Surveyors, farmers and search teams keep asking us for an aircraft that they can throw from a field and fly by its camera picture. We need a fixed-wing, battery-electric FPV observation plane, at 3,000 a year.

1. Span: 2 m. Taken apart for a car, no piece of the wing may exceed 0.9 m and nothing else 1.6 m. One person rigs it with pocket keys.
2. Pilot's view: a standard 19 mm camera with an M12 lens, turned by radio at least 50° to each side and 40° up and down. A second one looks aft, fixed. Both are shielded from grass and dust. Propeller and wing stay out of the forward view from level downward.
3. Payload: alternatively, a 0.3 kg fixed camera on a 1/4-20 screw.
4. Mass: at most 2.5 kg ready to fly, without payload.
5. Slow flight: stall below 12 m/s with payload, since it is thrown by hand.
6. Endurance: 45 minutes at about 15 m/s with payload.
7. Power: 14.8 V packs, for which customers have chargers; 440 W into the drive.
8. Strength: 4 g with payload, and full elevator at 25 m/s.
9. Landing: on short grass, without a strip. Standing level, the propeller clears the ground by at least 80 mm.
10. Safety: an outside switch cuts the motor's supply, whatever the electronics do. Lost radio shuts the throttle.
11. The battery is changed without tools.
12. Cost: at most €90 for the airframe, without battery, motor and electronics, with tooling written off over three years.

We make light model aircraft. We have no composite lay-up, and eight bench assemblers for this line.

# The design

**What a hand throw and 4 g ask for**

1. *Wing area.* At the mass limit, 2.8 kg with payload, a 12 m/s stall at a lift coefficient of 1.2 needs 2 × 27.5 / (1.225 × 144 × 1.2) = 0.26 m². Over 2 m that is a 130 mm chord. I take 158 mm, or 0.316 m², for margin in the throw.
2. *Loads.* I expect 2.6 kg with payload, so 4 g is 102 N. The wing carries its own weight where it lies, which leaves 77 N: 22 N on each outer panel, 280 mm beyond the joint, and 16.5 N on each half of the centre. Full elevator at 25 m/s gives 383 Pa × 0.056 m² × 0.7 = 15 N at the tail.

**A camera that looks under the propeller**

3. *Layout.* A pod hangs on a pylon under a high wing, with the motor on a tube ahead of the wing and the tail on a boom. A nose propeller on a plain fuselage would turn in front of the lens. A 254 mm pusher behind the pod, whose axis is 56 mm above the ground, would reach 127 − 56 = 71 mm below the skid. With the thrust line 175 mm above the pod's axis, the propeller disc starts 44 mm above the lens axis and 190 mm ahead of the pan axis, 13° above level. It clears the ground by 231 − 127 = 104 mm, so a belly skid replaces wheels.
4. *Tail.* The battery sits under the wing and the nose is short, so the balance lies far aft. A 0.056 m² tailplane, about 990 mm behind the wing between mean quarter chords, gives a tail volume of 0.056 × 990 / (0.316 × 158) = 1.1, which allows it.

**A 2 m wing in pieces under 0.9 m**

5. *Three panels.* Two halves would be 1.0 m each. The centre section is 818 mm over its pins, and an outer panel 684 mm with its joiner.
6. *Foam, not ribs.* Eight assemblers at 1,600 hours give 4.3 hours a plane. A covered rib wing would take some 25 ribs and hand covering out of that. Moulded bead foam on carbon spars leaves gluing only, and serves the cost aim. Pockets behind the spar save mass and keep what remains forward.
7. *Spars.* The centre tube, 12 × 10, sees 22 × 683 + 16.5 × 200 = 18,300 N mm at mid-span; over 87.8 mm³ that is 209 MPa, moderate for carbon tube.
8. *Joiners.* Each is an 8 mm 6061-T6 rod, bent 2.4° for the sweep. At the sleeve's mouth it carries 22 × 286 / 50.3 = 125 MPa. At the set screw's dimples the moment has fallen to 4,100 N mm on 118 mm⁴, again about 127 MPa. Yield is near 240. The screw stops the panel sliding off; a 4 mm pin sets its incidence.

**One frame ties wing, motor, tail and battery**

9. *Frame.* Foam alone would crush under screws and clamps. Two 3 mm plywood sides, 20 mm apart, run from wing to pod. Four M4 screws pass a nylon saddle on the spar, whose sleeves stand on the nut plate, so no foam is squeezed.
10. *Boom.* It is an 18 × 17 carbon tube with a liner over 400 mm. At the socket, 15 N × 860 mm over 215 mm³ is 60 MPa; where the liner ends, 15 × 512 / 117 = 66 MPa. The stress stays even and the tail end light.
11. *Boom socket.* Pads 43 mm apart bear in the frame's windows. The rear two carry most: 15 × 911 / 43 / 2 = 159 N each, on 44 mm² of plywood, 3.6 MPa. A dowel and a notch level the tail.

**Battery, drive and air**

12. *Battery.* A 4S2P pack of 8.4 Ah holds 124 Wh. Using 80 % over 45 minutes allows 132 W. At a glide ratio of 8 and 45 % drive efficiency I expect 25.6 / 8 × 15 / 0.45 = 107 W, plus some 10 W for electronics. Half the pack would not last. It slides 30 mm to trim the balance. For shorter flights I allow packs down to 0.5 kg. One that is 150 mm long would put the balance 112 mm behind the leading edge, on the neutral point at 25 m/s. A 110 g steel ring on the motor tube, 265 mm further forward, moves it by 110 × 265 / 2,227 = 13 mm, to 99.
13. *Motor.* An 880 rpm/V outrunner gives 0.011 N m/A; less its no-load current, that is about 0.32 N m at 30 A, and 14.8 × 30 = 444 W. A 10 × 6 propeller at 9,500 rpm has a pitch speed of 24 m/s. I estimate 13 N of thrust, half the weight. The controller is rated at 40 A.
14. *Cut-off.* The outside button drives a stop transistor in the motor's supply, independent of the autopilot. Servos have a 5 A converter against 4.2 A with all six stalled; the autopilot has its own.
15. *Cooling.* Air from a scoop under the motor passes the controller in the motor tube. More enters at the pylon's nose, and all of it leaves by the belly past the video transmitter.

**Surfaces and cameras**

16. *Servos.* The elevator is the hardest: 383 × 0.0137 × 0.031 × 0.4 = 0.065 N m, or 0.060 at the servo, against 0.06 continuous and 0.18 stalled. All four surfaces use the same type of servo, rod and horn.
17. *Gimbal.* Pan and tilt sit directly on small servos, ±60° and ±45°. With a 20 g lens the tilt needs 39 × (0.020 × 0.029 + 0.009 × 0.0115) = 0.027 N m at 4 g, against 0.03 continuous.
18. *Pod ends.* Both have the same collar, clear dome and ring, so one set of tools serves two ends. The gimbal's plate also takes the 1/4-20 screw and a strap.

**How 3,000 a year are made**

- Body halves, hatch, wing panels and tail: moulded bead foam, with draft and trailing edges of 3.1 mm, so that they fill. Slides form hinge slots and pin holes.
- Spar covers, tailplane skins and ABS skid: die-cut sheet.
- Frame, formers, tray, joint ribs and camera plates: laser-cut 3 mm plywood, mostly located by tabs, without tooling.
- Collars, rings, oval cover, gimbal pieces and horns: moulded ABS; cross holes are drilled in jigs, which keeps side cores out of the tools.
- Tube sockets, motor mount, saddle and propeller: glass-filled nylon, for clamping and blade loads. The mount's seat is bored.
- Domes: vacuum-formed PETG.
- Joiners and pushrods: bent. Sleeves, adapter and spinner: turned aluminium. Ballast ring: turned steel.
- Bought: carbon tubes and strips, motor, servos, battery, electronics, hinges and screws. The power board is our own FR4 design.

**Order of assembly, and what comes out again**

1. Build the frame with sockets and nut plates; push both tubes to their stops and clamp them.
2. Fit shelf, autopilot, formers and tray; glue the body halves round them.
3. Fit collars, cameras, domes and rings.
4. Slide in the controller from the front; glue the ballast ring on the motor tube; plug in and clamp on the motor.
5. Pass the tail spar through the boom; glue on fairing, fin and tailplane.
6. Screw down the centre panel. Plug in each aileron lead, slide its panel home and lock it.
7. Through the hatch, fit power board, leads and battery. The propeller goes on last.

The wing's leads have 100 mm of slack in the pylon, so it lifts off before they are parted; each outer panel holds 90 mm. The tail leads run in the boom and part ahead of it. The controller draws out forward, the power board through the hatch.

**Against the brief**

- Volume: processes suit 3,000 a year; 4.3 hours of assembly to be tested.
- Span and transport: met; 2,054 mm, longest wing piece 818 mm of 900, body with tail 1,390 mm of 1,600. Pocket keys undo every wing screw; whether one person rigs it alone is to be tried.
- View: angles met, ±60° against 50° and ±45° against 40°, with a fixed aft camera. From level downward propeller and wing stay out of the picture, as they begin 44 and 187 mm above the lens axis. Domes keep grass off both lenses, but cooling air passes through the pod and can bring dust; to be tested, and filters fitted to both inlets if it does. Above 13°, or 8° with the camera tilted fully up, the propeller enters the picture, the price of a tractor motor.
- Payload: mount met if the plate's face grain runs fore and aft; its root sees 11 MPa at 4 g, with the camera's weight at the pan axis, and thin birch plywood bears some 60 along the grain but only about 10 across. The model doesn't set the grain yet; the drawing must.
- Mass: budget 2.0 kg, but I estimate 2.3 kg as built, against the 2.5 kg allowed, 110 g of it ballast; to be weighed.
- Stall: 10.5 m/s calculated at 2.6 kg, and 10.9 m/s at 2.8 kg, with ballast up to the mass limit; to be tested.
- Endurance: to be tested; at 2.8 kg I expect 27.5 / 8 × 15 / 0.45 + 10 = 125 W, close to the 132 W allowed.
- Power: reached only at the motor's 30 A peak, 14.8 V and 444 W against 440; its continuous torque is lower, 0.25 N m against 0.32. How long it bears the peak, and whether the propeller draws it, must be measured before release; if either falls short, motor or propeller must change.
- Strength: calculated stresses leave margin, even at 2.8 kg, where the wing's load of 110 − 25 = 85 N instead of 77 N brings the joiners from 127 to 140 MPa, but at full elevator and 25 m/s the elevator's servo has none over its continuous torque, and must give way to a stronger one if it overheats. The tail spar is then the most stressed tube, with 7.5 × 108 / 2.13 = 380 MPa; its maker must confirm the strength. Load test to come. Flutter speed is not proved. Before release, test flights over empty ground, each a little faster, must show no flutter up to a speed safely above 25 m/s, or the control surfaces need mass balance, which the model that follows lacks and which adds weight.
- Landing: propeller clearance met, 104 mm against 80; skid wear to be tested.
- Safety: missed. The switch cuts the supply whatever autopilot and controller do, but not if the stop transistor itself fails short. A loop plug in the controller's plus lead, pulled out by hand from outside, behind the propeller, must break the supply itself before release. The model that follows lacks it; its place, a seat that stands the pull, and the way of its two leads past the couplings in the pylon have to be worked out. Throttle failsafe to be tested on each plane.
- Battery change: met, by a magnet-held hatch and hook-and-loop straps.
- Cost: not costed. Foam moulds, untooled plywood and shared pod ends serve it. At €21 an hour, 4.3 hours alone would use up the €90, so parts and labour must be costed before moulds are ordered.
- Balance: 90 to 97 mm behind the leading edge, as the battery slides, with the neutral point estimated at 119, and 112 at 25 m/s. The lightest pack allowed balances at 99, a margin of 13 % of the chord, and 8 % at 25 m/s. It must be strapped fully forward: 30 mm further aft the balance is 106, with 4 % left at 25 m/s. A block behind the pack, not in the model yet, must keep it fully forward. With the payload and the battery slid aft it is 85, still well behind the wing's quarter chord. Any mass balance on the tail draws the balance aft and asks for about four times its own mass in a longer ring; both come out of the 0.19 kg left under the mass limit.

design.py (build123d, millimetres) builds the pieces and their assembly, and ends with product, the parts list, where each made piece names the folder of its shop programs. Its other words: bodies: what moves as one, the first standing still; joins: how the copies of a body hold; joints: a tree, each at 0 in the pose drawn; loops: pins that close a linkage; cables: drawn only; order: each copy with the way it comes from, and how far; show: about six seconds of the product at work; in_place: wound, tied or threaded where it sits; carries: the load of its use; yearly: how many are made in a year; spec: the ratings, loads, sizes and flows of such a product; turn: leaves its place by turning; drives: what moves each axis; tools: tool points with their payload; balances: it walks, flies, swims or balances. Part 1 of 4:

FILE: design.py
"""A 2 m pod-and-boom FPV observation plane in moulded foam."""

import math
from functools import cache
from itertools import accumulate

from build123d import *


# ---- Layout. x along the span (port +), y aft from the middle of the pod, z up from the thrust line ----
AXIS_Z = 231  # thrust line above the floor
POD_DROP = 175  # pod axis below the thrust line
WING_Y, WING_Z = -102, 16  # leading edge and flat underside of the wing
TAIL_Y = 904  # leading edge of the tailplane
PLY = 3  # all plywood
GLUE = 0.1  # bond line
DRAFT = 1  # degrees; bores and small walls take half of it, pockets twice
LEAN = math.tan(math.radians(DRAFT))

# ---- Wing, from its leading edge and underside ----
CHORD = 158
EDGE_T = 3.1  # all trailing edges, the least that foam fills
WING_TOP = [(0, 5.5), (1.5, 8.6), (9.7, 13.1), (36, 18.3), (92, 15.6), (CHORD, EDGE_T)]  # Clark Y in tangent arcs
WING_CHIN = [(19, 0), (8, 0.8), (2, 2.7), WING_TOP[0]]
JOINT_X = 400  # panel joint
CENTRE_HALF = JOINT_X - PLY
PANEL_SPAN = 600 - PLY
SWEEP = 2.4
TIP_ROWS = [(0, 0, 0, 1), (10, 1.5, 0.4, 0.8), (18, 4.5, 1.2, 0.56), (24, 9, 3, 0.32), (27, 15, 7, 0.16)]  # x, taken off the nose and the tail, share of the thickness
TIP_PEG_D, TIP_PEG_L = 9, 10
SPAR_Y, SPAR_Z = 49, 8.2
CENTRE_SPAR_D, CENTRE_SPAR_BORE = 12, 10
OUTER_SPAR_D, OUTER_SPAR_BORE, OUTER_SPAR_L = 10, 8.1, 550  # a 10 x 8 tube with the bond line of its joiner
LEAD_WAY_Y, LEAD_WAY_Z = 61, 11.5  # rear wall and roof of the wire channel
LEAD_Y, LEAD_Z = 58.5, 7.25  # the aileron lead in its channel
PLUG_Y, PLUG_Z, PLUG_PORT, PLUG_BAY = 63, 7, (11, 4.4), (35, 15, 10.5)  # its connector at the panel joint: the port in the ribs, and the bay in the foam on each side
COVER_Y0, COVER_Y1, COVER_T = 38, 113, 2  # strip that closes channel and pockets
POCKET_ROOF, POCKET_RIB = [(65, 14.6), (87, 12.7), (109, 9.3)], 5  # y, z; pockets behind the spar keep the mass forward, in a solid nose
CENTRE_POCKETS, OUTER_POCKETS = [(45, 165, 1), (170, 204, 1), (209, 385, 2)], [(12, 108, 1), (165, 587, 4)]  # from, to, count
SERVO_WINDOW, FLAP_WINDOW = (116, 153, 64, 99), (172, 202, 70, 94)  # in the outer and the centre cover, by their edges
FLAP_X0, FLAP_X1, SCORE = 60, 380, (1.2, 0.4)  # line under the centre panel along which flaps may be cut free: width, depth
JOINER_D, JOINER_IN, JOINER_OUT, JOINER_R, JOINER_LEAD = 8, 60, 64, 40, 0.5
SLEEVE_L, SLEEVE_HEAD, SLEEVE_D, SLEEVE_BORE = 60, 24, 14, 8.05
LOCK_AT, LOCK_IN, DIMPLE_D, DIMPLE_DEPTH = 19, 1.1, 3.2, 1.8  # the set screw from the sleeve's mouth, and how far it stands in the joiner's dimple
LOCK_WAY = 9  # notch in the cover for the sleeve's head and its set screw
PIN_Y, PIN_Z, PIN_D, PIN_L, PIN_OUT, PIN_LEAD = 119, 5.5, 4, 30, 12, 1  # incidence pin
AILERON_X, AILERON_L, AILERON_CHORD, AILERON_T = 17, 458, 29, 9.3
AILERON_Y, AILERON_Z = CHORD - AILERON_CHORD, 3.9  # hinge line
AILERON_HINGES = [AILERON_X + 34 + 130 * k for k in range(4)]
AILERON_HORN_X = 150
OVAL_Y, OVAL_A, OVAL_B, OVAL_H, OVAL_WALL = -40, 41, 12, 9, 1.3  # cover on the top fairing
SADDLE_Z, SADDLE_T = WING_Z + SPAR_Z + CENTRE_SPAR_D / 2, 3.4  # its plate lies on the spar
SADDLE_RIB_X, SADDLE_RIB, SADDLE_RIB_T = 5.4, 4, 2
OVAL_MAGNET_Z = 2.3  # its two magnets meet in its middle, so that it holds either way round
NAIL_DISH_R, NAIL_HOOK = 8, 4  # dish in the foam behind it, and how far its end overhangs the saddle
WING_SCREWS = [(0, -68), (-5.5, -30), (5.5, -30), (0, -12)]  # M4, under the oval cover
GPS_Y, GPS_W, GPS_H = 14, 22, 7

# ---- Hinges and linkages, from the hinge line ----
HINGE_GAP, BEVEL, END_GAP = 0.4, 25, 1
LEAF_W, LEAF_L, LEAF_T, KNUCKLE_D, KNUCKLE_L = 15, 8, 0.8, 2.4, 6
HORN_R, HORN_T, HORN_FOOT_W, HORN_FOOT = 14, 1.6, 16, (3.5, 13.5, 1.5, 3)  # foot: from, to, underside, top
ARM_R = 13  # hole used on the servo arm
LINK = 53  # pin to pin, the same for all four rods
ROD_D, ROD_BEND, ROD_STEP, ROD_TAIL, ROD_THREAD = 1.6, 1.6, 5, 5, 8
CLEVIS_L, CLEVIS_D, CLEVIS_FORK, CLEVIS_PIN = 20, 5, 9, 1.5
STRIP_W, STRIP_T, STRIP_Y = 3, 1, 17  # carbon stiffeners
THROW = 25  # degrees each way at the servo

# ---- Servos: case length, width, length over the ears, ear thickness, hole pitch, hole, case above and below the ears, axis from the near end, collar diameter and height, spline diameter and height ----
MICRO = (22.8, 12.2, 32.3, 2.5, 27.8, 2, 6.8, 15.9, 6.1, 11.6, 4, 4.8, 3)
NANO = (20, 8.6, 29, 1.2, 24.6, 2.3, 4, 12, 4.6, 8, 3, 3.9, 3)
ARM_Z, ARM_T = 14.25, 1.5
SPLINE_TEETH, SPLINE_DEPTH, SPLINE_GRIP, SPLINE_PRESS = 20, 0.2, 2.5, 0.06
AILERON_SERVO_H, RUDDER_SERVO_H, ELEVATOR_SERVO_H = -1.1, 4.9, 5.7  # servo axis off the hinge plane, toward the horn

# ---- Body ----
HEAD = [(-134, 15.5), (-129, 20), (-120, 25.5), (-100, 32.5), (-75, 36), (-45, 37.5), (12, 35), (56, 30), (96, 23.5), (130, 17.2), (165, 12.2)]  # y, radius
TOP_FLARE = [(-104, 1), (-20, 1), (0, 1.06), (30, 1.16), (58, 1.29)]  # y, width over height of the top fairing
PYLON = [(0, -87), (11.5, -76), (17.3, -55), (19, -20), (18.3, 20), (15.5, 47), (10, 72), (0, 88)]  # half width, y
BLEND_R = 16
HEAD_HOLLOW = (92, 18, 11.5, 40)  # behind the frame: y, front and rear radius, length
POD_R, POD_HALF = 50, 134
BAY_R, END_BORE_R = 45, 44.5  # the bore between the formers, and beyond them
TRAY_LEDGE_X = 24
SPIGOT_R, SPIGOT_L = 48.3, 14
KEEL_DROP, KEEL_W, KEEL_L, KEEL_R, SKID_T = 55, 36, 230, 10, 1
HATCH_Y1, HATCH_H, HATCH_X, HATCH_R, HATCH_GAP = 88, 58, 36, 5, 0.4
LEDGE, LEDGE_H, LEDGE_T = 13, 20, 6  # behind the hatch's rear end, for its magnet
TONGUE_X, TONGUE_T, TONGUE_H, TONGUE_OUT, TONGUE_ROOT = 40, 3.8, 14, 6, 10  # at its front end, which hooks into the former
GRIP_Y, GRIP_W, GRIP_H, GRIP_LIP = 58, 16, 5, (6, 3.2)  # notch in its lower edge, and the lip over it that a nail hooks: height, thickness
MAGNET_D, MAGNET_T = 6, 3
HATCH_MAGNET_Y = HATCH_Y1 - LEDGE / 2
AIR_D, AIR_IN_Z = 7, -52  # inlet in the pylon's nose
AIR_OUT, AIR_OUT_Y = (26, 10), 126  # all cooling air leaves by the belly, past the video transmitter
KEY_SLOT, KEY_SLOT_Z = (7, 22), -8  # two upright slots in the head's port side, over the bolts of the boom
PEGS, PEG_D, PEG_L = [(-68, -105), (100, -15.5), (-66, -65), (-99, -POD_DROP - 48), (82, -POD_DROP - 48)], 6, 4  # locate the halves

# ---- Pod ends, from the foam's shoulder outward ----
COLLAR_STEP, COLLAR_L, COLLAR_LIP_R, COLLAR_BORE_R, COLLAR_WALL = 16, 26, 48.2, 40.5, 1.5
RING_R, RING_END, RING_MOUTH_R, RING_ROUND = 50.5, 29, 41.2, 4
RING_SCREW_Z = 20
DOME_BASE_R, DOME_H, DOME_T, DOME_FLANGE_R = 40, 30, 0.8, 45.5
DOME_R = (DOME_BASE_R**2 + DOME_H**2) / (2 * DOME_H)

# ---- Frame ----
FRAME_X = 10  # inner faces of the sides
FORMER_R, FORMER_FRONT, FORMER_REAR = 46, -113, 95  # the faces that look at the battery
HATCH_Y0 = FORMER_FRONT + HATCH_GAP  # the hatch reaches the front former, so that the battery slides straight out
SPINE_LOW, SPINE_TAB, SPINE_TOP = 33, 6, 44  # above the pod axis
TRAY_Z, TRAY_W, TRAY_WAIST, TRAY_TAB_X, TAB_W = -26, 68, 60, 20, 10
CAMERA_PLATE_Z, CAMERA_TAB_W = -31, 24
SHELF_X0, SHELF_X1, SHELF_Y0, SHELF_Y1 = -13, 29, 10, 48  # under the spines; the autopilot hangs from it
WALL_Y0, WALL_Y1, WALL_TOP, WALL_TABS, WALL_TAB_Z = 5, 87, 28, (25, 65), 10  # the board plate stands on the tray's starboard edge, and is the battery's rear stop
END_SCREWS = [(way * 31, -15) for way in (1, -1)]  # x, z in each former, for the camera mounts
INSERT_D, INSERT_FLANGE, INSERT_T, INSERT_HOLE = 4.2, 9, 0.8, 4.3  # pronged M3 tee nuts, pressed in and bedded in glue
WASHER_D, WASHER_T, WASHER_BORE, KEY_WAY = 9, 0.8, 3.1, 3.5  # shouldered, on the socket bolts, which a key reaches through the port side of the head
NUT_PLATE_Z, NUT_PLATE_Y0, NUT_PLATE_Y1, NUT_PLATE_TABS = 8, -75, -4, (-65, -30, -13)
NUT_H = 3.2  # the wing's nuts lie between two nut plates
LEAD_HOLE_Y, LEAD_HOLE = -43, (13, 10)
WEB_Y, WEB_Z0, WEB_Z1, WEB_TABS, WEB_SLOTS = 20, -120, -36, (-108, -48), (-95, -65)
TUBE_D, TUBE_BORE, TUBE_Y0, TUBE_Y1 = 25, 23, -287, -76
BOOM_D, BOOM_BORE, BOOM_Y0, BOOM_L = 18, 17, 16, 932
LINER_BORE, LINER_L = 16, 400  # doubles the boom's wall where it bends most, and leaves its tail end light
DOWEL_D, DOWEL_AT = 3, 3  # across the boom socket, from its front end; the boom's notch slides onto it, which levels the tail and sets its arm
PAD_L, PAD_H = 15, 12  # the pads at each end of the boom socket, which lie in the windows of the frame sides and pass the tail's moment to them
SOCKET_WALL, SOCKET_SLIT, SOCKET_LUG, BOLT_INSET = 2.5, 2, 11.5, 8
TUBE_SOCKET_L, BOOM_SOCKET_L = 34, 58
TUBE_BOLT_Z, BOOM_BOLT_Z = -(TUBE_D + SOCKET_LUG) / 2 - 0.75, -(BOOM_D + SOCKET_LUG) / 2 - 0.75
SOCKET_BOLTS = [(TUBE_Y1 - TUBE_SOCKET_L + BOLT_INSET, TUBE_BOLT_Z), (TUBE_Y1 - BOLT_INSET, TUBE_BOLT_Z), (BOOM_Y0 + BOLT_INSET, BOOM_BOLT_Z), (BOOM_Y0 + BOOM_SOCKET_L - BOLT_INSET, BOOM_BOLT_Z)]
STANDOFF_L, STANDOFF_STUD = 40, 6
REAR_PLATE_Y, END_PLATE_R, BRACKET_TOP = FORMER_REAR + PLY + STANDOFF_L, 39.5, -8  # both camera mounts pass the collars

# ---- Battery and avionics ----
BATTERY, BATTERY_Y, PAD = (74, 86, 43), -68, (60, 114, 1.5)  # eight 21700 cells, lying across; drawn fully forward, it slides 30 aft. A pack of 48 x 150 x 36 fits too, along the port side
BUFFER = (14, 14, 2)  # over each tee nut of the front former: the battery's front stop
STRAPS, STRAP_PLACES, STRAP_W, STRAP_T = (-84, -42), (-84, -42, -4), 20, 1.2
BOARD, BOARD_R, BOARD_Y, BOARD_Z, BOARD_LIFT, WIRE_HOLE = (48, 76, 1.6), 3, 45, 2, 3, 3  # it stands behind the battery and faces the hatch; its x points up, its y forward
BOARD_HOLES = [(-19.5, 33.5), (8, 33.5), (-19.5, -33.5), (19.5, -33.5)]  # the second lies lower, so that a driver passes under the autopilot
HEADER_X, HEADER_PITCH, PIN_PITCH = 18, 3.6, 2.54
HEADERS = [-5 - HEADER_PITCH * k for k in range(7)]  # pan, tilt, throttle, ailerons, rudder, elevator
BATTERY_PADS, ESC_PADS = [[(x, y) for y in (24, 16.8)] for x in (-19.5, 19.5)]  # plus, minus
LINK_SOCKET, STOP_SOCKET = (-1.5, -15.8), (0.3, 33.6)
PILOT, PILOT_X, PILOT_Y, DAMPER_T = (36, 36, 8), 10, 29, 4
RECEIVER, RECEIVER_Y = (30, 16, 6), -84
BUTTON, BUTTON_D, BUTTON_OUT, BUTTON_AT = (10, 12, 10), 7, 7, (30, -20, -10)  # its case, its cap, and its shoulder in the head's port side
XT60, BATTERY_XT60, ESC_XT60 = (16, 8, 16), (22, 22, -17), (0, -20, 28.5)  # XT60 connectors on loose leads, just inside the hatch: the mouths of their sockets
COUPLING, SERVO_SOCKET_L, PLUG_IN = (10.6, 4, 26), 18, 9  # a servo plug mated in its socket
COUPLING_YS, COUPLING_Z = (LEAD_HOLE_Y - 3, LEAD_HOLE_Y + 3), -38  # the ailerons' hang under the lead hole, and follow the wing up through it
TAIL_COUPLING_X, TAIL_COUPLING_Y = 3, 4  # the tail's hang ahead of the boom, and lift out through the wing's seat
BULLET_D, BULLET_L, BULLET_Z = 5.4, 25, -22  # the motor's three sleeved plugs, behind its mounting face
ESC, ESC_Y = (18, 65, 10), -196  # it lies in the motor tube, in the air from the scoop, and is drawn out forward
ESC_PAD = (TUBE_BORE + 0.6, 17, 20)  # a sponge ring round it, squeezed into the tube; the air passes through its bore
VTX, VTX_Z = (28, 10, 22), -23

# ---- Cameras, from the pod axis ----
PAN_Y, TILT_Z = -153, 4
TRIPOD_Y, TRIPOD_D, PAYLOAD_STRAP = 26, 6.5, (17, 12, 3, 16)  # for a fixed camera, from the pan axis: hole for its 1/4-20 screw; x, y and size of its strap's slots
HOOD_R, HOOD_WALL, HOOD_BACK, HOOD_SLOT = 31, 1.2, -10, (14, 53)  # the dark ball behind the front dome
HOOD_TAB_X, HOOD_TAB = 11, (6, 14, 1.4)
CHEEK_X, CHEEK_HUB, CHEEK_LIP = 11.2, 2, 1.2
CAMERA_W, CAMERA_L, LENS_D, LENS_L = 19, 15, 12, 13
CAMERA_Y, CAMERA_SIDE_HOLE, CAMERA_BACK_HOLE = -1, -8, 7  # its back from the tilt axis; its holes
YOKE_T, YOKE_W = 2.5, 12
NANO_TIP = NANO[6] + NANO[10] + NANO[12]  # from the ears to the spline's end
NANO_EARS = [NANO[8] - NANO[0] / 2 + way * NANO[4] / 2 for way in (-1, 1)]
TILT_EARS_X = CHEEK_X + CHEEK_HUB - SPLINE_GRIP + NANO_TIP
YOKE_Z = CAMERA_PLATE_Z + PLY + NANO_TIP  # underside of its base

# ---- Drive ----
MOTOR_Y = -297  # mounting face
MOTOR_D, MOTOR_L, MOTOR_NOSE, MOTOR_BASE, MOTOR_SHAFT, MOTOR_STUB = 28, 28, 4, 4, 4, 7
STATOR_D, STATOR_L = 22, 17
MOTOR_HOLES = [(8, 0), (-8, 0), (0, 9.5), (0, -9.5)]  # M3 on the 16 x 19 cross of 28 mm outrunners
MOTOR_TURN, FLAT_W, FLAT_DEPTH = 45, 3.4, 0.4  # the cross stands on edge; the shaft's flat has a shoulder at each end
MOUNT_L, MOUNT_FLOOR, MOUNT_LUG_T, MOUNT_LUG_H, MOUNT_BORE = 26, 3, 4.5, 11, TUBE_D + 0.1
BALLAST_D, BALLAST_L, BALLAST_GAP = 35, 30, 1  # steel ring on the motor tube, behind the mount; it balances the lightest pack
WIRE_R, WIRE_WAY, WIRE_TURNS = 8.4, 5.8, (0, 90, 180)  # the motor's plugs pass these holes
SCOOP_W, SCOOP_WALL = 7.6, 1.8  # the front of the clamp lug takes in the propeller's wash
ADAPTER_D, ADAPTER_HUB, ADAPTER_STUD, ADAPTER_BORE_L, ADAPTER_LEAD, STUD_D = 12, 9, 18, 7, 0.3, 6
HUB_D, HUB_L = 14, 11
BLADE = [(4, 9, 0.15, 4.2), (12, 9, 0.45, 4.2), (25, 12, 0.72, 3.7), (45, 17, 0.54, 3.1), (70, 23, 0.35, 2.5), (95, 23, 0.26, 2), (115, 17, 0.21, 1.6), (124, 11, 0.2, 1.3), (127, 5, 0.19, 1.1)]  # 10 x 6: radius, width, slope, thickness
BLADE_EDGE = 0.8
PROP_ANGLE = 19
SPINNER_D, SPINNER_L, SPINNER_SKIRT, SPINNER_TIP, SPINNER_THREAD = 13, 16, 4, 1.5, 9
ADAPTER_Z = MOTOR_L + MOTOR_NOSE
ADAPTER_SCREW_Z, STUD_THREAD, TOMMY_Z, TOMMY_D = 4, 10, 11, 3

# ---- Tail, from the tailplane's leading edge ----
FAIRING = [(-145, 12.3, 12.3, 12.3), (-138, 12.4, 14, 13), (-110, 12.5, 15.5, 13.5), (-75, 12.5, 15.5, 15), (-45, 12.6, 15.2, 25), (-20, 12.7, 14.5, 34), (0, 13, 14, 28), (30, 14, 13.2, 19), (55, 12.5, 11, 15), (75, 8, 8.5, 12), (85, 3.5, 6.5, 9.5)]  # y, half width, above, below
BUMPER_HOLLOW, BUMPER_HOLLOW_X = [(-62, -5), (-42, -17), (-22, -24), (0, -19), (16, -13), (16, -5)], 5  # in the fairing's belly
FIN_FOOT, FIN_TOP = 13, 170
FIN = [(FIN_FOOT, -139, 5, 1), (82, -102, 4.4, 1), (152, -65, 3.9, 1), (161, -60, 3.8, 0.95), (167, -55, 3.7, 0.76), (FIN_TOP, -49, 3.7, 0.55)]  # z, leading edge, half thickness, share of it
FIN_TONGUE_W, FIN_TONGUE_Y0, FIN_SPAR_Y, FIN_SPAR_L = 6, -128, -46, 145
RUDDER_Y, RUDDER_CHORD, RUDDER_Z0, RUDDER_Z1, RUDDER_T = -29, 28, 14, 158, 7
RUDDER_HINGES, RUDDER_HORN_Z = (30, 86, 142), 62
TAIL_CHORD, TAIL_T, TAIL_NOSE, TAIL_SEAM = 121, 7, 10, 78
TAIL_REAR_HALF, TAIL_FRONT_HALF, TAIL_CORNER_R, TAIL_TIP_ROUND = 248.5, 218, 20, 8
ELEVATOR_Y, ELEVATOR_L = 90, 442
ELEVATOR_HINGES, ELEVATOR_HORN_X = (-190, -45, 45, 190), -75
BLISTER_X, BLISTER_Y, BLISTER_Z, BLISTER = 58, 46, -1, (23, 27, 8.5)  # over and under each half, semi-axes
TAIL_SPAR_Y, TAIL_SPAR_Z, TAIL_SPAR_D, TAIL_SPAR_BORE, TAIL_SPAR_L = 22, -1, 3, 2, 430  # it passes through the boom, level with the boom's notch
TAIL_COVER_X, TAIL_COVER_T, TAIL_COVER_LAP, TAIL_RIB_X, TAIL_RIB = 85, 1, 3, 150, 5  # each half is an open frame between two flush skins, to be light in this foam
BOOM_END = BOOM_Y0 + BOOM_L - TAIL_Y  # the tailplane sits astride the boom, which ends behind its centre of lift
TAIL_LEAD_Y, LEAD_GROOVE, LEAD_SLOT = BOOM_END + 5, 4, (5, 10)  # ways of the servos' leads; the slot in the boom passes a plug

LOW = (Align.CENTER, Align.CENTER, Align.MIN)
HIGH = (Align.CENTER, Align.CENTER, Align.MAX)
UNIT = dict(tangent_scalars=(1, 1))


# ---- Shared sketches and cutters ----
def frame(origin=(0, 0, 0), x=(1, 0, 0), z=(0, 0, 1)):
    return Plane(origin, x_dir=x, z_dir=z).location


def fair(knots, rows, s):
    """The row at s, on curves that pass through the given rows and never overshoot them."""
    steps = [b - a for a, b in zip(knots, knots[1:])]
    rates = [[(v - u) / h for u, v in zip(a, b)] for a, b, h in zip(rows, rows[1:], steps)]
    slopes = [rates[0], *([2 * p * q / (p + q) if p * q > 0 else 0 for p, q in zip(a, b)] for a, b in zip(rates, rates[1:])), rates[-1]]
    k = min(max(sum(knot <= s for knot in knots) - 1, 0), len(steps) - 1)
    t, h = (s - knots[k]) / steps[k], steps[k]
    return [(1 + 2 * t) * (1 - t) ** 2 * a + t * (1 - t) ** 2 * h * p + t * t * (3 - 2 * t) * b + t * t * (t - 1) * h * q for a, b, p, q in zip(rows[k], rows[k + 1], slopes[k], slopes[k + 1])]


def even(rows, count):
    """Rows at even steps, for a loft that doesn't bulge."""
    knots = [0, *accumulate(math.dist(a, b) for a, b in zip(rows, rows[1:]))]
    return [fair(knots, rows, knots[-1] * k / (count - 1)) for k in range(count)]


def span(x0, x1, y0, y1, mode=Mode.ADD):
    """A rectangle by its edges."""
    Polygon((x0, y0), (x1, y0), (x1, y1), (x0, y1), align=None, mode=mode)


def spline_section(d, z):
    """The serration of a servo's output."""
    with BuildSketch(Plane.XY.offset(z)) as section:
        Polygon(*[Vector(d / 2 - SPLINE_DEPTH * (k % 2), 0).rotate(Axis.Z, 180 * k / SPLINE_TEETH) for k in range(2 * SPLINE_TEETH)], align=None)
    return section.sketch


def ellipsoid(a, b, c):
    return Solid.make_sphere(1).rotate(Axis.X, 90).rotate(Axis.Y, 90).transform_geometry(Matrix([[a, 0, 0, 0], [0, b, 0, 0], [0, 0, c, 0], [0, 0, 0, 1]]))


def servo_y(height):
    """How far ahead of the hinge a servo's axis lies."""
    return math.sqrt(LINK**2 - (height + ARM_R - HORN_R) ** 2)


def servo_bay(height, way=1):
    """Pocket for a servo on its side. x along the hinge from the horn, y aft, z toward the horn; the shaft points along way."""
    length, width, ears, ear_t, _, _, up, down, near, *_ = MICRO
    middle = length / 2 - near
    with BuildPart() as bay:
        with BuildSketch(Plane.XY.offset(height - width / 2)):
            with Locations((-way * (ARM_Z + ROD_STEP / 2), -servo_y(height))):
                with Locations((way * (up - down) / 2, middle)):
                    Rectangle(up + down + 0.4, length + 0.4)
                with Locations((way * ear_t / 2, middle)):
                    Rectangle(ear_t + 0.5, ears + 0.4)
                with Locations((way * (up + 6), 1.5)):
                    Rectangle(13, 22)  # collar and arm
                with Locations((way * (5 - down), -near - 4)):
                    Rectangle(8, 12)  # lead
        extrude(amount=20, taper=-DRAFT)
    return bay.part


def hinge_slot(way):
    """Slot for a leaf, and room for the knuckle, on the side way of the hinge line."""
    with BuildPart() as slot:
        with Locations((0, way * (LEAF_L / 2 - 0.5), 0)):
            Box(LEAF_W + 1.5, LEAF_L + 2.4, LEAF_T + GLUE)
        Box(LEAF_W + 1.5, KNUCKLE_D + 1.6, KNUCKLE_D + 0.8)
    return slot.part


def horn_seat():
    y0, y1, z0, _ = HORN_FOOT
    with BuildPart() as seat:
        with BuildSketch(Plane.XY.offset(z0)):
            span(-HORN_FOOT_W / 2 - GLUE, HORN_FOOT_W / 2 + GLUE, -2, y1 + GLUE)
        extrude(amount=6, taper=-DRAFT)
    return seat.part


def surface_section(chord, above, below, edge_top, edge_bottom):
    """Section of a control surface behind its hinge line, with the nose bevelled for its throw."""
    bevel = math.tan(math.radians(BEVEL))
    top_y, bottom_y = HINGE_GAP + (above - 1) * bevel, HINGE_GAP + (below - 1) * bevel
    top = above + (edge_top - above) * top_y / chord
    bottom = -below + (edge_bottom + below) * bottom_y / chord
    with BuildSketch(Plane.YZ) as section:
        Polygon((HINGE_GAP, -1), (bottom_y, bottom), (chord, edge_bottom), (chord, edge_top), (top_y, top), (HINGE_GAP, 1), align=None)
    return section.sketch


def tube(outside, bore, length):
    with BuildPart() as part:
        Cylinder(outside / 2, length, align=LOW)
        if bore:
            Cylinder(bore / 2, length, align=LOW, mode=Mode.SUBTRACT)
    return part.part


def strip(length):
    with BuildPart() as part:
        Box(length, STRIP_W, STRIP_T, align=LOW)
    return part.part


# ---- Wing ----
SWEPT = Rot(0, 0, SWEEP)
SHEAR = math.tan(math.radians(SWEEP))
AILERON_LINE = SWEPT * Pos(0, AILERON_Y, AILERON_Z)  # in the port panel
AILERON_LINK = AILERON_LINE * Pos(AILERON_HORN_X, 0, 0) * Rot(0, 180, 0)
AILERON_SKEW = AILERON_Y * SHEAR  # where the hinge line crosses the panel's root


def tangent_arcs(points, heading):
    for start, end in zip(points, points[1:]):
        heading = TangentArc(start, end, tangent=heading) % 1


def wing_section(plane=Plane.YZ):
    with BuildSketch(plane) as section:
        with BuildLine():
            tangent_arcs(WING_TOP, (0, 1))
            tangent_arcs(WING_CHIN, (-1, 0))
            Polyline(WING_CHIN[0], (CHORD, 0), WING_TOP[-1])
        make_face()
    return section.sketch


def channel_section(spar_d):
    """Channel for spar and lead, with the rebate for its cover."""
    r = spar_d / 2 + GLUE
    with BuildSketch(Plane.YZ) as section:
        with BuildLine():
            Polyline((SPAR_Y - r, SPAR_Z), (SPAR_Y - r - 0.2, COVER_T), (COVER_Y0, COVER_T), (COVER_Y0 - 0.1, -1), (COVER_Y1 + 0.1, -1), (COVER_Y1, COVER_T), (LEAD_WAY_Y + 0.2, COVER_T), (LEAD_WAY_Y, LEAD_WAY_Z), corner := (SPAR_Y + math.sqrt(r**2 - (LEAD_WAY_Z - SPAR_Z) ** 2), LEAD_WAY_Z))
            ThreePointArc(corner, (SPAR_Y, SPAR_Z + r), (SPAR_Y - r, SPAR_Z))
        make_face()
    return section.sketch


def wing_pockets(rows):
    y0, y1 = POCKET_ROOF[0][0], POCKET_ROOF[-1][0]
    with BuildPart() as pockets:
        with BuildSketch():
            for start, end, count in rows:
                pitch = (end - start + POCKET_RIB) / count
                with Locations(((start + end) / 2, (y0 + y1) / 2)), GridLocations(pitch, 1, count, 1):
                    RectangleRounded(pitch - POCKET_RIB, y1 - y0, 4)
        extrude(amount=20, taper=2 * DRAFT)
        with BuildSketch(Plane.YZ):
            Polygon((y0, 0), (y1, 0), *POCKET_ROOF[::-1], align=None)
        extrude(amount=PANEL_SPAN, both=True, mode=Mode.INTERSECT)
    return pockets.part


def plug_bay():
    """About the end of a panel; it joins the wire channel to the nearest pocket."""
    length, width, roof = PLUG_BAY
    with BuildPart() as bay:
        with BuildSketch(Plane((0, PLUG_Y, 0))):
            Rectangle(2 * length, width)
        extrude(amount=roof, taper=DRAFT)
    return bay.part


def head_outline(less=0):
    points = [(y, r - less) for y, r in HEAD]
    with BuildSketch(Plane.YZ) as outline:
        with BuildLine():
            Spline(*points)
            Polyline(points[-1], (HEAD[-1][0], 0), (HEAD[0][0], 0), points[0])
        make_face()
    return outline.sketch


def top_fairing():
    """The part of the head that stands above the wing, in the wing's coordinates."""
    ys = [y for y, _ in TOP_FLARE]
    back = head_outline().edges().filter_by(GeomType.BSPLINE)[0]
    with BuildPart() as fairing:
        for y in range(ys[0], ys[-1] + 1, 18):
            with BuildSketch(Plane.XZ.offset(-y)):
                height = back.intersect(Plane.XZ.offset(-y))[0].Z
                Ellipse(height * fair(ys, TOP_FLARE, y)[1], height)
        loft()
        with BuildSketch(Plane.YZ):
            Polygon((WING_Y + 0.3, WING_Z + WING_TOP[0][1]), (WING_Y + CHORD - 0.3, WING_Z + 1), (WING_Y + CHORD - 0.8, 50), (WING_Y + 0.8, 50), align=None)
        extrude(amount=50, both=True, mode=Mode.INTERSECT)
        with BuildSketch(Plane.YZ):
            span(WING_Y - 1, WING_Y + CHORD + 1, 0, 60)
            add(Plane.YZ.to_local_coords(head_outline(0.8)), mode=Mode.SUBTRACT)
        extrude(amount=0.5, both=True, mode=Mode.SUBTRACT)  # the body's seam runs on over it
    return Pos(0, -WING_Y, -WING_Z) * fairing.part


def make_centre_panel():
    with BuildPart() as panel:
        extrude(wing_section(Plane.YZ.offset(-CENTRE_HALF)), 2 * CENTRE_HALF, dir=(1, 0, 0))
        add(top_fairing())
        extrude(channel_section(CENTRE_SPAR_D), JOINT_X, both=True, mode=Mode.SUBTRACT)
        for x in (CENTRE_HALF, -CENTRE_HALF):
            extrude(Pos(x, 0, 0) * channel_section(SLEEVE_D), SLEEVE_HEAD + 0.3, both=True, mode=Mode.SUBTRACT)  # for the sleeves' heads
            add(Pos(x, 0, 0) * plug_bay(), mode=Mode.SUBTRACT)
        pockets = wing_pockets(CENTRE_POCKETS)
        add([pockets, pockets.mirror(Plane.YZ)], mode=Mode.SUBTRACT)
        with BuildSketch():
            with Locations((0, AILERON_Y)), GridLocations(FLAP_X0 + FLAP_X1, 1, 2, 1):
                Rectangle(FLAP_X1 - FLAP_X0, AILERON_CHORD - 4, align=(Align.CENTER, Align.MIN))
                with Locations((0, SCORE[0])):
                    Rectangle(FLAP_X1 - FLAP_X0 - 2 * SCORE[0], AILERON_CHORD, align=(Align.CENTER, Align.MIN), mode=Mode.SUBTRACT)
        extrude(amount=SCORE[1], mode=Mode.SUBTRACT)  # flap lines
        with BuildSketch(Plane((0, OVAL_Y - WING_Y, SADDLE_Z - WING_Z))):
            Ellipse(OVAL_B + 0.2, OVAL_A + 0.2)
        extrude(amount=12, mode=Mode.SUBTRACT)  # well for saddle and cover
        with Locations((0, OVAL_Y + OVAL_A - WING_Y, SADDLE_Z + NAIL_DISH_R + 0.3 - WING_Z)):
            Sphere(NAIL_DISH_R, rotation=(90, 0, 0), mode=Mode.SUBTRACT)
        with BuildSketch(Plane((0, OVAL_Y - WING_Y, -1))):
            Ellipse(OVAL_B - 1.8, OVAL_A - 3)
        extrude(amount=20, mode=Mode.SUBTRACT)
        with BuildSketch(Plane((0, GPS_Y - WING_Y, GPS_H))):
            RectangleRounded(GPS_W + 1, GPS_W + 1, 1)
        extrude(amount=-GPS_H - 1, taper=-DRAFT, mode=Mode.SUBTRACT)
        with Locations(*[Location((way * CENTRE_HALF, PIN_Y, PIN_Z), (0, 90, 0)) for way in (-1, 1)]):
            Cylinder(PIN_D / 2 + GLUE / 2, 2 * (PIN_L - PIN_OUT), mode=Mode.SUBTRACT)
    return panel.part


@cache
def make_port_panel():
    with BuildPart() as panel:
        extrude(SWEPT * wing_section(Plane.YZ.offset(-10)), PANEL_SPAN + 30, dir=(1, SHEAR, 0))
        Box(PANEL_SPAN, 4 * CHORD, 50, align=(Align.MIN, Align.CENTER, Align.CENTER), mode=Mode.INTERSECT)  # root and tip lie fore and aft
        extrude(SWEPT * Pos(-10, 0, 0) * channel_section(OUTER_SPAR_D), PANEL_SPAN + 30, dir=(1, SHEAR, 0), mode=Mode.SUBTRACT)
        add([SWEPT * wing_pockets(OUTER_POCKETS), plug_bay()], mode=Mode.SUBTRACT)
        with BuildSketch(Plane.XY.offset(-1)):
            x0, x1 = AILERON_X - END_GAP, AILERON_X + AILERON_L + END_GAP
            y = AILERON_Y / math.cos(math.radians(SWEEP)) - HINGE_GAP
            Polygon((x0, y + x0 * SHEAR), (x1, y + x1 * SHEAR), (x1, 2 * CHORD), (x0, 2 * CHORD), align=None)
        extrude(amount=20, mode=Mode.SUBTRACT)  # aileron bay
        with Locations(*[(AILERON_LINE * Pos(x, 0, 0)).position for x in AILERON_HINGES]):
            add(hinge_slot(-1), mode=Mode.SUBTRACT)
            Box(LEAF_W + 1.5, KNUCKLE_D + 1.6, 2 * AILERON_Z, align=HIGH, mode=Mode.SUBTRACT)  # open below, where the foam would be too thin
        add(AILERON_LINK * servo_bay(AILERON_SERVO_H, -1), mode=Mode.SUBTRACT)
        with Locations(Location((0, PIN_Y, PIN_Z), (0, 90, 0))):
            Cylinder(PIN_D / 2 + 0.5, 2 * (PIN_OUT - 2 * PLY + 1), mode=Mode.SUBTRACT)
    return panel.part


def make_starboard_panel():
    with BuildPart() as panel:
        add(make_port_panel())
        mirror(about=Plane.YZ, mode=Mode.REPLACE)
    return panel.part


@cache
def make_port_aileron():
    top = AILERON_T - AILERON_Z
    with BuildPart() as aileron:
        extrude(surface_section(AILERON_CHORD, top, AILERON_Z, EDGE_T - AILERON_Z, -AILERON_Z), AILERON_L + 50, dir=(1, 0, 0))
        with BuildSketch():
            x0, x1 = AILERON_X + AILERON_SKEW, AILERON_X + AILERON_SKEW + AILERON_L + 0.4
            Polygon((x0, 0), (x1, 0), (x1 + 40 * SHEAR, 40), (x0 + 40 * SHEAR, 40), align=None)
        extrude(amount=10, both=True, mode=Mode.INTERSECT)  # ends lie fore and aft
        with Locations(*[(x, 0, 0) for x in AILERON_HINGES]):
            add(hinge_slot(1), mode=Mode.SUBTRACT)
        add(Pos(AILERON_HORN_X, 0, 0) * Rot(0, 180, 0) * horn_seat(), mode=Mode.SUBTRACT)
        with Locations((AILERON_X + AILERON_SKEW + AILERON_L / 2, STRIP_Y, STRIP_T - AILERON_Z)):
            Box(AILERON_L - 17, STRIP_W + 2 * GLUE, 3, align=HIGH, mode=Mode.SUBTRACT)
    return aileron.part


def make_starboard_aileron():
    with BuildPart() as aileron:
        add(make_port_aileron())
        mirror(about=Plane.YZ, mode=Mode.REPLACE)
    return aileron.part


def along_arcs(points, heading):
    """The ends and middles of a run of tangent arcs."""
    with BuildLine(mode=Mode.PRIVATE) as run:
        tangent_arcs(points, heading)
    return sorted({(round((arc @ t).X, 3), round((arc @ t).Y, 3)) for arc in run.edges() for t in (0, 0.5, 1)})


def tip_section(x, nose, tail, share):
    """The wing's section, shortened, with its underside swept up toward the top."""
    back, chin = along_arcs(WING_TOP, (0, 1)), along_arcs(WING_CHIN, (-1, 0))

    def moved(y, z):
        face = 0 if y == 0 else 1 if (y, z) in back else -1
        drop = 1.5 * (1 - y / CHORD)
        y = nose + y * (CHORD - nose - tail) / CHORD
        ridge = fair([p[0] for p in back], back, y)[1] - drop + (face - 1) * EDGE_T / 2
        return y, ridge + (z - ridge) * share

    belly = [(chin[-1][0] + k * (CHORD - chin[-1][0]) / 4, 0) for k in range(5)]
    with BuildSketch(Plane.YZ.offset(x)) as section:
        with BuildLine():
            top = Spline(*[moved(*p) for p in back], tangents=[(0, 1), (1, -0.21)], **UNIT)
            under = Spline(*[moved(*p) for p in belly])
            Spline(*[moved(*p) for p in chin], tangents=[(0, -1), under % 0], **UNIT)
            Line(under @ 1, top @ 1)
        make_face()
    return section.sketch


@cache
def make_port_tip():
    with BuildPart() as tip:
        loft([tip_section(*row) for row in TIP_ROWS])
        with BuildSketch(Plane.YZ):
            with Locations((SPAR_Y - 0.2, SPAR_Z)):
                Circle(TIP_PEG_D / 2)
        extrude(amount=-TIP_PEG_L, taper=2 * DRAFT)  # peg into the spar channel
    return tip.part


def make_starboard_tip():
    with BuildPart() as tip:
        add(make_port_tip())
        mirror(about=Plane.YZ, mode=Mode.REPLACE)
    return tip.part


def make_joint_rib():
    with BuildPart() as rib:
        extrude(wing_section(Plane.XY), PLY, dir=(0, 0, 1))
        with BuildSketch():
            with Locations((SPAR_Y, SPAR_Z)):
                Circle(JOINER_D / 2 + 0.15)
            with Locations((PIN_Y, PIN_Z)):
                Circle(PIN_D / 2 + 0.1)
            with Locations((PLUG_Y, PLUG_Z)):
                RectangleRounded(*PLUG_PORT, 0.5)  # holds the aileron's socket in the inner rib, and passes its plug in the outer
        extrude(amount=PLY, mode=Mode.SUBTRACT)
    return rib.part


def make_centre_cover():
    with BuildPart() as cover:
        with BuildSketch():
            span(OVAL_B, CENTRE_HALF, COVER_Y0 + GLUE, COVER_Y1 - GLUE)
            with Locations((CENTRE_HALF, SPAR_Y)):
                Rectangle(2 * SLEEVE_HEAD + 1, LOCK_WAY, mode=Mode.SUBTRACT)
            span(*FLAP_WINDOW, mode=Mode.SUBTRACT)  # for a flap servo
        extrude(amount=COVER_T)
    return cover.part


def make_outer_cover():
    with BuildPart() as cover:
        with BuildSketch():
            y0, y1 = COVER_Y0 + GLUE, COVER_Y1 - GLUE
            Polygon((y0 * SHEAR + 0.2, y0), (y0 * SHEAR + PANEL_SPAN, y0), (y1 * SHEAR + PANEL_SPAN, y1), (y1 * SHEAR + 0.2, y1), align=None)
            span(*SERVO_WINDOW, mode=Mode.SUBTRACT)
        extrude(amount=COVER_T)
    return cover.part


def make_centre_spar():
    return tube(CENTRE_SPAR_D, CENTRE_SPAR_BORE, 2 * (CENTRE_HALF - SLEEVE_HEAD))


def make_outer_spar():
    return tube(OUTER_SPAR_D, OUTER_SPAR_BORE, OUTER_SPAR_L)


def make_incidence_pin():
    with BuildPart() as pin:
        Cylinder(PIN_D / 2, PIN_L, align=LOW)
        chamfer(pin.edges().filter_by(GeomType.CIRCLE), PIN_LEAD)
    return pin.part


def make_aileron_strip():
    return strip(AILERON_L - 18)


DIMPLE_X = -2 * PLY - LOCK_AT
DIMPLE_POINT = DIMPLE_D / 2 / math.tan(math.radians(118 / 2))  # the drill's


def make_joiner():
    with BuildPart() as joiner:
        with BuildLine():
            FilletPolyline((-JOINER_IN, 0, 0), (0, 0, 0), (SWEPT * Pos(JOINER_OUT, 0, 0)).position, radius=JOINER_R)
        with BuildSketch(Plane.YZ.offset(-JOINER_IN)):
            Circle(JOINER_D / 2)
        sweep()
        chamfer([f.outer_wire().edge() for f in joiner.faces().filter_by(GeomType.PLANE)], JOINER_LEAD)
        with BuildSketch(Plane.XZ):
            floor = JOINER_D / 2 - DIMPLE_DEPTH
            Polygon((0, floor), (DIMPLE_D / 2, floor + DIMPLE_POINT), (DIMPLE_D / 2, JOINER_D), (0, JOINER_D), align=None)
        dimple = revolve(axis=Axis.Z, mode=Mode.PRIVATE)
        with Locations((DIMPLE_X, 0, 0)):
            add([dimple, dimple.mirror(Plane.XY)], mode=Mode.SUBTRACT)  # one for each wing; the set screw's tip stands in it
    return joiner.part


def make_joiner_sleeve():
    with BuildPart() as sleeve:
        Cylinder(SLEEVE_D / 2, SLEEVE_HEAD, align=HIGH)
        Cylinder((CENTRE_SPAR_BORE - GLUE) / 2, SLEEVE_L, align=HIGH)
        Cylinder(SLEEVE_BORE / 2, SLEEVE_L, align=HIGH, mode=Mode.SUBTRACT)
        chamfer(sleeve.edges().group_by(Axis.Z)[-1].sort_by(SortBy.RADIUS)[0], 0.5)  # lead-in for the joiner
        chamfer(sleeve.edges().group_by(Axis.Z)[0].sort_by(SortBy.RADIUS)[-1], 0.3)
        with Locations(Location((0, 0, -LOCK_AT), (0, 90, 0))):
            Cylinder(1.5, SLEEVE_D, align=LOW, mode=Mode.SUBTRACT)  # M3
    return sleeve.part


def make_wing_saddle():
    """Lies on the spar; its four sleeves stand on the nut plate, so that the screws crush no foam."""
    drop = SADDLE_Z - NUT_PLATE_Z - PLY
    with BuildPart() as saddle:
        with BuildSketch():
            Ellipse(OVAL_B, OVAL_A)
            span(-OVAL_B, OVAL_B, OVAL_A - NAIL_HOOK, OVAL_A, mode=Mode.SUBTRACT)  # a nail gets under the cover here
        extrude(amount=SADDLE_T)
        with Locations(*[(x, y - OVAL_Y, 0) for x, y in WING_SCREWS]):
            Cone(3.7, 3.7 + drop * LEAN, drop, align=HIGH)
            with Locations((0, 0, SADDLE_T)):
                Cone(2.2 + (drop + SADDLE_T) * LEAN * 0.6, 2.2, drop + SADDLE_T, align=HIGH, mode=Mode.SUBTRACT)
        with BuildSketch():
            with Locations((0, WING_Y + SPAR_Y - OVAL_Y)):
                with GridLocations(1, CENTRE_SPAR_D + 2.2, 1, 2):
                    Rectangle(12, 2)
        extrude(amount=-CENTRE_SPAR_D / 2 - 1, taper=DRAFT)  # cheeks on both sides of the spar
        with BuildSketch(Plane.YZ.offset(SADDLE_RIB_X)) as rib:
            over, front, rear = WING_Y + SPAR_Y - OVAL_Y, WING_SCREWS[0][1] - OVAL_Y, WING_SCREWS[1][1] - OVAL_Y - 4.5
            Polygon((front, SADDLE_T), (rear, SADDLE_T), (rear - 3, SADDLE_T + SADDLE_RIB), (over - 4, SADDLE_T + SADDLE_RIB), align=None)
        ribs = extrude(amount=SADDLE_RIB_T / 2, both=True)  # they lead the lift from the spar to the screws
        mirror(ribs, Plane.YZ)
        with Locations((0, 0, SADDLE_T + OVAL_MAGNET_Z - MAGNET_T)):
            Cylinder(MAGNET_D / 2 + GLUE / 2, MAGNET_T, align=LOW, mode=Mode.SUBTRACT)
    return saddle.part


def make_oval_cover():
    with BuildPart() as cover:
        add(ellipsoid(OVAL_B, OVAL_A, OVAL_H))
        add(ellipsoid(OVAL_B - OVAL_WALL, OVAL_A - 2 * OVAL_WALL, OVAL_H - OVAL_WALL), mode=Mode.SUBTRACT)
        split(bisect_by=Plane.XY)
        with Locations((0, 0, OVAL_MAGNET_Z + 1)):
            Cone(4.1, 4.2, 4.7, align=LOW)
            Cylinder(MAGNET_D / 2 + GLUE / 2, MAGNET_T - 1, align=LOW, mode=Mode.SUBTRACT)
    return cover.part


# ---- Hinges, linkages, servos ----
def make_fixed_leaf():
    with BuildPart() as leaf:
        with BuildSketch():
            span(-LEAF_W / 2, LEAF_W / 2, -LEAF_L, 0)
        extrude(amount=LEAF_T / 2, both=True)
        Cylinder(KNUCKLE_D / 2, LEAF_W, rotation=(0, 90, 0))
        Cylinder(KNUCKLE_D / 2 + 0.2, KNUCKLE_L + 0.2, rotation=(0, 90, 0), mode=Mode.SUBTRACT)
        Cylinder(0.5, LEAF_W, rotation=(0, 90, 0))  # pin
    return leaf.part


def make_moving_leaf():
    with BuildPart() as leaf:
        with BuildSketch():
            span(-LEAF_W / 2, LEAF_W / 2, KNUCKLE_D / 2 + 0.2, LEAF_L)
            span(-KNUCKLE_L / 2, KNUCKLE_L / 2, 0, LEAF_L)
        extrude(amount=LEAF_T / 2, both=True)
        Cylinder(KNUCKLE_D / 2, KNUCKLE_L, rotation=(0, 90, 0))
        Cylinder(0.55, LEAF_W, rotation=(0, 90, 0), mode=Mode.SUBTRACT)
    return leaf.part


def make_horn():
    y0, y1, z0, z1 = HORN_FOOT
    with BuildPart() as horn:
        with BuildSketch(Plane.YZ):
            Polygon((y0, z0), (y1, z0), (y1, z1), (2.2, HORN_R + 1.6), (-2.2, HORN_R - 1.6), (y0, z1 + 2), align=None)
            with Locations((0, HORN_R)):
                Circle(2.8)
                Circle(CLEVIS_PIN / 2 + 0.1, mode=Mode.SUBTRACT)
        extrude(amount=HORN_T / 2, both=True)
        with BuildSketch(Plane.YZ):
            span(y0, y1, z0, z1)
        extrude(amount=HORN_FOOT_W / 2, both=True, taper=DRAFT / 2)
    return horn.part

def make_pushrod():
    """Z-bend about the origin, threaded M1.6 at the far end."""
    end = LINK - CLEVIS_L + ROD_THREAD
    with BuildPart() as rod:
        with BuildLine():
            FilletPolyline((-ROD_TAIL, 0, -ROD_STEP / 2), (0, 0, -ROD_STEP / 2), (0, 0, ROD_STEP / 2), (end, 0, ROD_STEP / 2), radius=ROD_BEND)
        with BuildSketch(Plane((-ROD_TAIL, 0, -ROD_STEP / 2), z_dir=(1, 0, 0))):
            Circle(ROD_D / 2)
        sweep()
    return rod.part


def make_clevis():
    with BuildPart() as clevis:
        with BuildSketch():
            with Locations((-CLEVIS_FORK / 2, 0)):
                SlotCenterToCenter(CLEVIS_FORK, 4)
            Circle(CLEVIS_PIN / 2, mode=Mode.SUBTRACT)
        extrude(amount=CLEVIS_D / 2, both=True)
        with Locations(Location((-CLEVIS_L, 0, 0), (0, 90, 0))):
            Cone(1.7, 1.95, CLEVIS_L - CLEVIS_FORK, align=LOW)
            Cylinder(ROD_D / 2, ROD_THREAD + 1.5, align=LOW, mode=Mode.SUBTRACT)
        Box(2 * CLEVIS_FORK - 2, 5, HORN_T + 0.3, mode=Mode.SUBTRACT)
    return clevis.part


def make_clevis_pin():
    return tube(CLEVIS_PIN, 0, CLEVIS_D)


def servo_case(sizes):
    length, width, ears, ear_t, pitch, hole, up, down, near, collar, collar_h, spline, _ = sizes
    middle = near - length / 2
    with BuildPart() as case:
        with Locations((middle, 0, -down)):
            Box(length, width, up + down, align=LOW)
        fillet(case.edges().filter_by(Axis.Z), 0.6)
        with BuildSketch():
            with Locations((middle, 0)):
                RectangleRounded(ears, width, 1)
                with GridLocations(pitch, 1, 2, 1):
                    Circle(hole / 2, mode=Mode.SUBTRACT)
        extrude(amount=ear_t)
        with BuildSketch(Plane.XY.offset(up)):
            Circle(collar / 2)
            with Locations((-0.57 * collar, 0)):
                Circle(collar / 4)  # cover of the third gear
        extrude(amount=collar_h)
        with Locations((0, 0, up + collar_h)):
            Hole(spline / 2 + 0.05, 2)
    return case.part


def servo_output(sizes):
    *_, up, _, _, _, collar_h, spline, spline_h = sizes
    with BuildPart() as output:
        with Locations((0, 0, up + collar_h)):
            Cylinder(spline / 2, 2, align=HIGH)
        extrude(spline_section(spline, up + collar_h), spline_h, dir=(0, 0, 1))
        with Locations((0, 0, up + collar_h + spline_h)):
            Cylinder(1, 4, align=HIGH, mode=Mode.SUBTRACT)  # M2
    return output.part


def make_servo_case():
    return servo_case(MICRO)


def make_servo_output():
    return servo_output(MICRO)


def make_camera_servo_case():
    return servo_case(NANO)


def make_camera_servo_output():
    return servo_output(NANO)


def make_servo_arm():
    top, spline = ARM_Z + ARM_T / 2, MICRO[11]
    with BuildPart() as arm:
        with Locations((0, 0, top)):
            Cylinder(3.6, 3.7, align=HIGH)
            Cylinder(1.8, 1, align=LOW)
        with BuildSketch(Plane.XY.offset(top - ARM_T)):
            Polygon((0, -2.8), (ARM_R, -2.1), (ARM_R, 2.1), (0, 2.8), align=None)
            with Locations((ARM_R, 0)):
                Circle(2.1)
            with Locations((ARM_R, 0), (ARM_R - 3, 0), (ARM_R - 6, 0)):
                Circle(ROD_D / 2 + 0.05, mode=Mode.SUBTRACT)
        extrude(amount=ARM_T)
        extrude(spline_section(spline, top - 1.2), 3, dir=(0, 0, -1), mode=Mode.SUBTRACT)
    return arm.part


# ---- Body ----
def side_outline():
    """Outline of a frame side, in y and z. The motor tube stops on its front step."""
    low, tab, top = SPINE_LOW - POD_DROP, SPINE_LOW + SPINE_TAB - POD_DROP, SPINE_TOP - POD_DROP
    nose, tail = TUBE_Y1 - TUBE_SOCKET_L + 2, BOOM_Y0 + BOOM_SOCKET_L + 10
    return [
        (nose, -12), (nose, -22), (nose + 4, -25), (-84, -29.5), (-70, -35), (-55, -42), (-55, -118), (-75, top),
        (FORMER_FRONT, top), (FORMER_FRONT, tab), (FORMER_FRONT - PLY, tab), (FORMER_FRONT - PLY, low),
        (FORMER_REAR + PLY, low), (FORMER_REAR + PLY, tab), (FORMER_REAR, tab), (FORMER_REAR, top),
        (60, top), (30, -118), (30, -34), (tail - 18, -23.5), (tail, -17), (tail, 13), (tail - 14, WING_Z),
        (TUBE_Y1, WING_Z), (TUBE_Y1, -12),
    ]  # fmt: skip


@cache
def body_skin():
    """Head, pylon and pod, blended into one."""
    with BuildPart() as skin:
        revolve(head_outline(), Axis.Y)
        with Locations(frame((0, 0, -POD_DROP), (0, 0, -1), (0, 1, 0))):
            Cylinder(POD_R, 2 * POD_HALF)
        with BuildSketch(Plane.XY.offset(-10)):
            with BuildLine():
                Spline(*PYLON[::-1], *[(-x, y) for x, y in PYLON[1:-1]], periodic=True)
            make_face()
        extrude(amount=-POD_DROP + 30)
        fillet([e for e in skin.edges().filter_by(GeomType.BSPLINE) if e.is_closed], BLEND_R)
    return skin.part


def along_y(y, z=0):
    return frame((0, y, z), (0, 0, 1), (0, 1, 0))


@cache
def body_rooms():
    """All that is hollow in the two halves; each room opens to their seam."""
    with BuildPart() as rooms:
        with BuildSketch(Plane.XZ.shift_origin((0, 0, -POD_DROP)).offset(-FORMER_REAR)):
            Circle(BAY_R)
            for way in (1, -1):
                span(*sorted((way * TRAY_LEDGE_X, way * BAY_R)), -BAY_R, TRAY_Z, mode=Mode.SUBTRACT)  # ledges under the tray
        extrude(amount=FORMER_REAR - FORMER_FRONT)
        with Locations(*[along_y(y, -POD_DROP) for y in STRAP_PLACES]):
            Cylinder(BAY_R, STRAP_W + 6)  # no ledges at the straps
        with Locations(along_y(FORMER_FRONT - 20, -POD_DROP), along_y(FORMER_REAR + 20, -POD_DROP), along_y(POD_HALF, -POD_DROP)):
            Cylinder(END_BORE_R, 40)
        with Locations(*[along_y(y + PLY / 2, -POD_DROP) for y in (FORMER_FRONT - PLY, FORMER_REAR)]):
            Cylinder(FORMER_R + GLUE, PLY + 2 * GLUE)
        with BuildSketch(Plane.YZ):
            Polygon(*side_outline(), align=None)
            offset(amount=0.3, kind=Kind.INTERSECTION)
            span(TUBE_Y1 - TUBE_SOCKET_L - 0.5, TUBE_Y1 + 2, -TUBE_D / 2 - SOCKET_LUG - 1, 0)
            span(WING_Y + 4, GPS_Y + GPS_W, -1, WING_Z + 5)
        extrude(amount=FRAME_X + PLY + GLUE, both=True)  # for the frame, and the duct within it
        with BuildSketch(Plane.YZ):
            with Locations((56, -80)):
                RectangleRounded(38, 76, 8)
        extrude(amount=6, both=True, taper=2 * DRAFT)  # hollow behind the frame
        with Locations(*[Location((0, y, z), (0, 90, 0)) for y, z in SOCKET_BOLTS]):
            Cylinder(WASHER_D / 2 + 0.3, 2 * (FRAME_X + PLY + INSERT_T + 0.3))
            Cylinder(3.2, 2 * (FRAME_X + PLY + 4.5))
        with Locations(along_y(TUBE_Y1 - TUBE_SOCKET_L / 2)):
            Cylinder(TUBE_D / 2 + SOCKET_WALL + 0.3, TUBE_SOCKET_L + 1)
        with Locations(along_y(TUBE_Y1)):
            Cylinder(TUBE_D / 2 + GLUE, 70, align=HIGH)
        with Locations(along_y(BOOM_Y0)):
            Cylinder(BOOM_D / 2 + GLUE, 160, align=LOW)
        with Locations(along_y(HEAD_HOLLOW[0])):
            Cone(*HEAD_HOLLOW[1:], align=LOW)
        with Locations(along_y(-70, AIR_IN_Z)):
            Cylinder(AIR_D / 2, 70)
        with BuildSketch(Plane((0, AIR_OUT_Y, -POD_DROP - POD_R - 1))):
            RectangleRounded(*AIR_OUT, 3)
        extrude(amount=12)
    return rooms.part


@cache
def body_shell():
    """Both halves as one."""
    with BuildPart() as body:
        add(body_skin())
        with Locations(along_y(0, -POD_DROP)):
            Cylinder(SPIGOT_R, 2 * (POD_HALF + SPIGOT_L))
        with BuildSketch(Plane.XY.offset(-POD_DROP - KEEL_DROP)):
            RectangleRounded(KEEL_W, KEEL_L, KEEL_R)
        extrude(amount=14, taper=-35)  # keel
        add(body_rooms(), mode=Mode.SUBTRACT)
        with BuildSketch(Plane.YZ.shift_origin((0, WING_Y, WING_Z))):
            with BuildLine():
                tangent_arcs(WING_CHIN, (-1, 0))
                Polyline(WING_CHIN[0], (CHORD + 0.2, 0), (CHORD + 0.2, 30), (0, 30), WING_CHIN[-1])
            make_face()
        extrude(amount=50, both=True, mode=Mode.SUBTRACT)  # wing seat
    return body.part


def hatch_outline(x, grow=0):
    with BuildSketch(Plane.YZ.offset(x)) as outline:
        with Locations(((HATCH_Y0 + HATCH_Y1) / 2, 0)):
            RectangleRounded(HATCH_Y1 - HATCH_Y0 + 2 * grow, HATCH_H + 2 * grow, HATCH_R + grow)
    return outline.sketch


def port_rooms():
    """For the safety button, and for the key to the socket bolts."""
    with BuildPart() as room:
        with Locations(*[Location((0, y, z), (0, 90, 0)) for y, z in SOCKET_BOLTS[:2]]):
            Cylinder(KEY_WAY / 2, 40, align=LOW)
        with BuildSketch(Plane.YZ):
            with Locations(*[(y, KEY_SLOT_Z) for y, _ in SOCKET_BOLTS[2:]]):
                RectangleRounded(*KEY_SLOT, 2)
        extrude(amount=40, taper=DRAFT / 2)
        with Locations(Location(BUTTON_AT, (0, 90, 0))):
            Box(BUTTON[0] + 2 * GLUE, BUTTON[1] + 2 * GLUE, BUTTON_AT[0], align=HIGH)
            Cylinder(BUTTON_D / 2 + 0.3, BUTTON_OUT + 2, align=LOW)
    return room.part


def make_port_body():
    with BuildPart() as half:
        add(body_shell())
        split(bisect_by=Plane.YZ, keep=Keep.TOP)
        with BuildSketch(Plane.YZ.shift_origin((0, 0, -POD_DROP)).offset(HATCH_X - LEDGE_T)):
            span(HATCH_Y1 - LEDGE, FORMER_REAR - GLUE, -LEDGE_H / 2, LEDGE_H / 2)
        extrude(amount=BAY_R + 1 - HATCH_X + LEDGE_T)  # ledge for the hatch's magnet
        extrude(Pos(0, 0, -POD_DROP) * hatch_outline(HATCH_X, HATCH_GAP), 20, dir=(1, 0, 0), taper=-DRAFT, mode=Mode.SUBTRACT)
        with Locations(Location((HATCH_X, HATCH_MAGNET_Y, -POD_DROP), (0, 90, 0))):
            Cylinder(MAGNET_D / 2 + GLUE / 2, 2 * MAGNET_T, mode=Mode.SUBTRACT)
        with Locations(*[Location((0, y, z), (0, 90, 0)) for y, z in PEGS]):
            Cone(PEG_D / 2 + GLUE, PEG_D / 2 - 0.3, PEG_L + 0.5, align=LOW, mode=Mode.SUBTRACT)
        add(port_rooms(), mode=Mode.SUBTRACT)
    return half.part


def make_starboard_body():
    with BuildPart() as half:
        add(body_shell())
        split(bisect_by=Plane.YZ, keep=Keep.BOTTOM)
        with Locations(*[Location((0, y, z), (0, 90, 0)) for y, z in PEGS]):
            Cone(PEG_D / 2, PEG_D / 2 - 0.4, PEG_L, align=LOW)
    return half.part
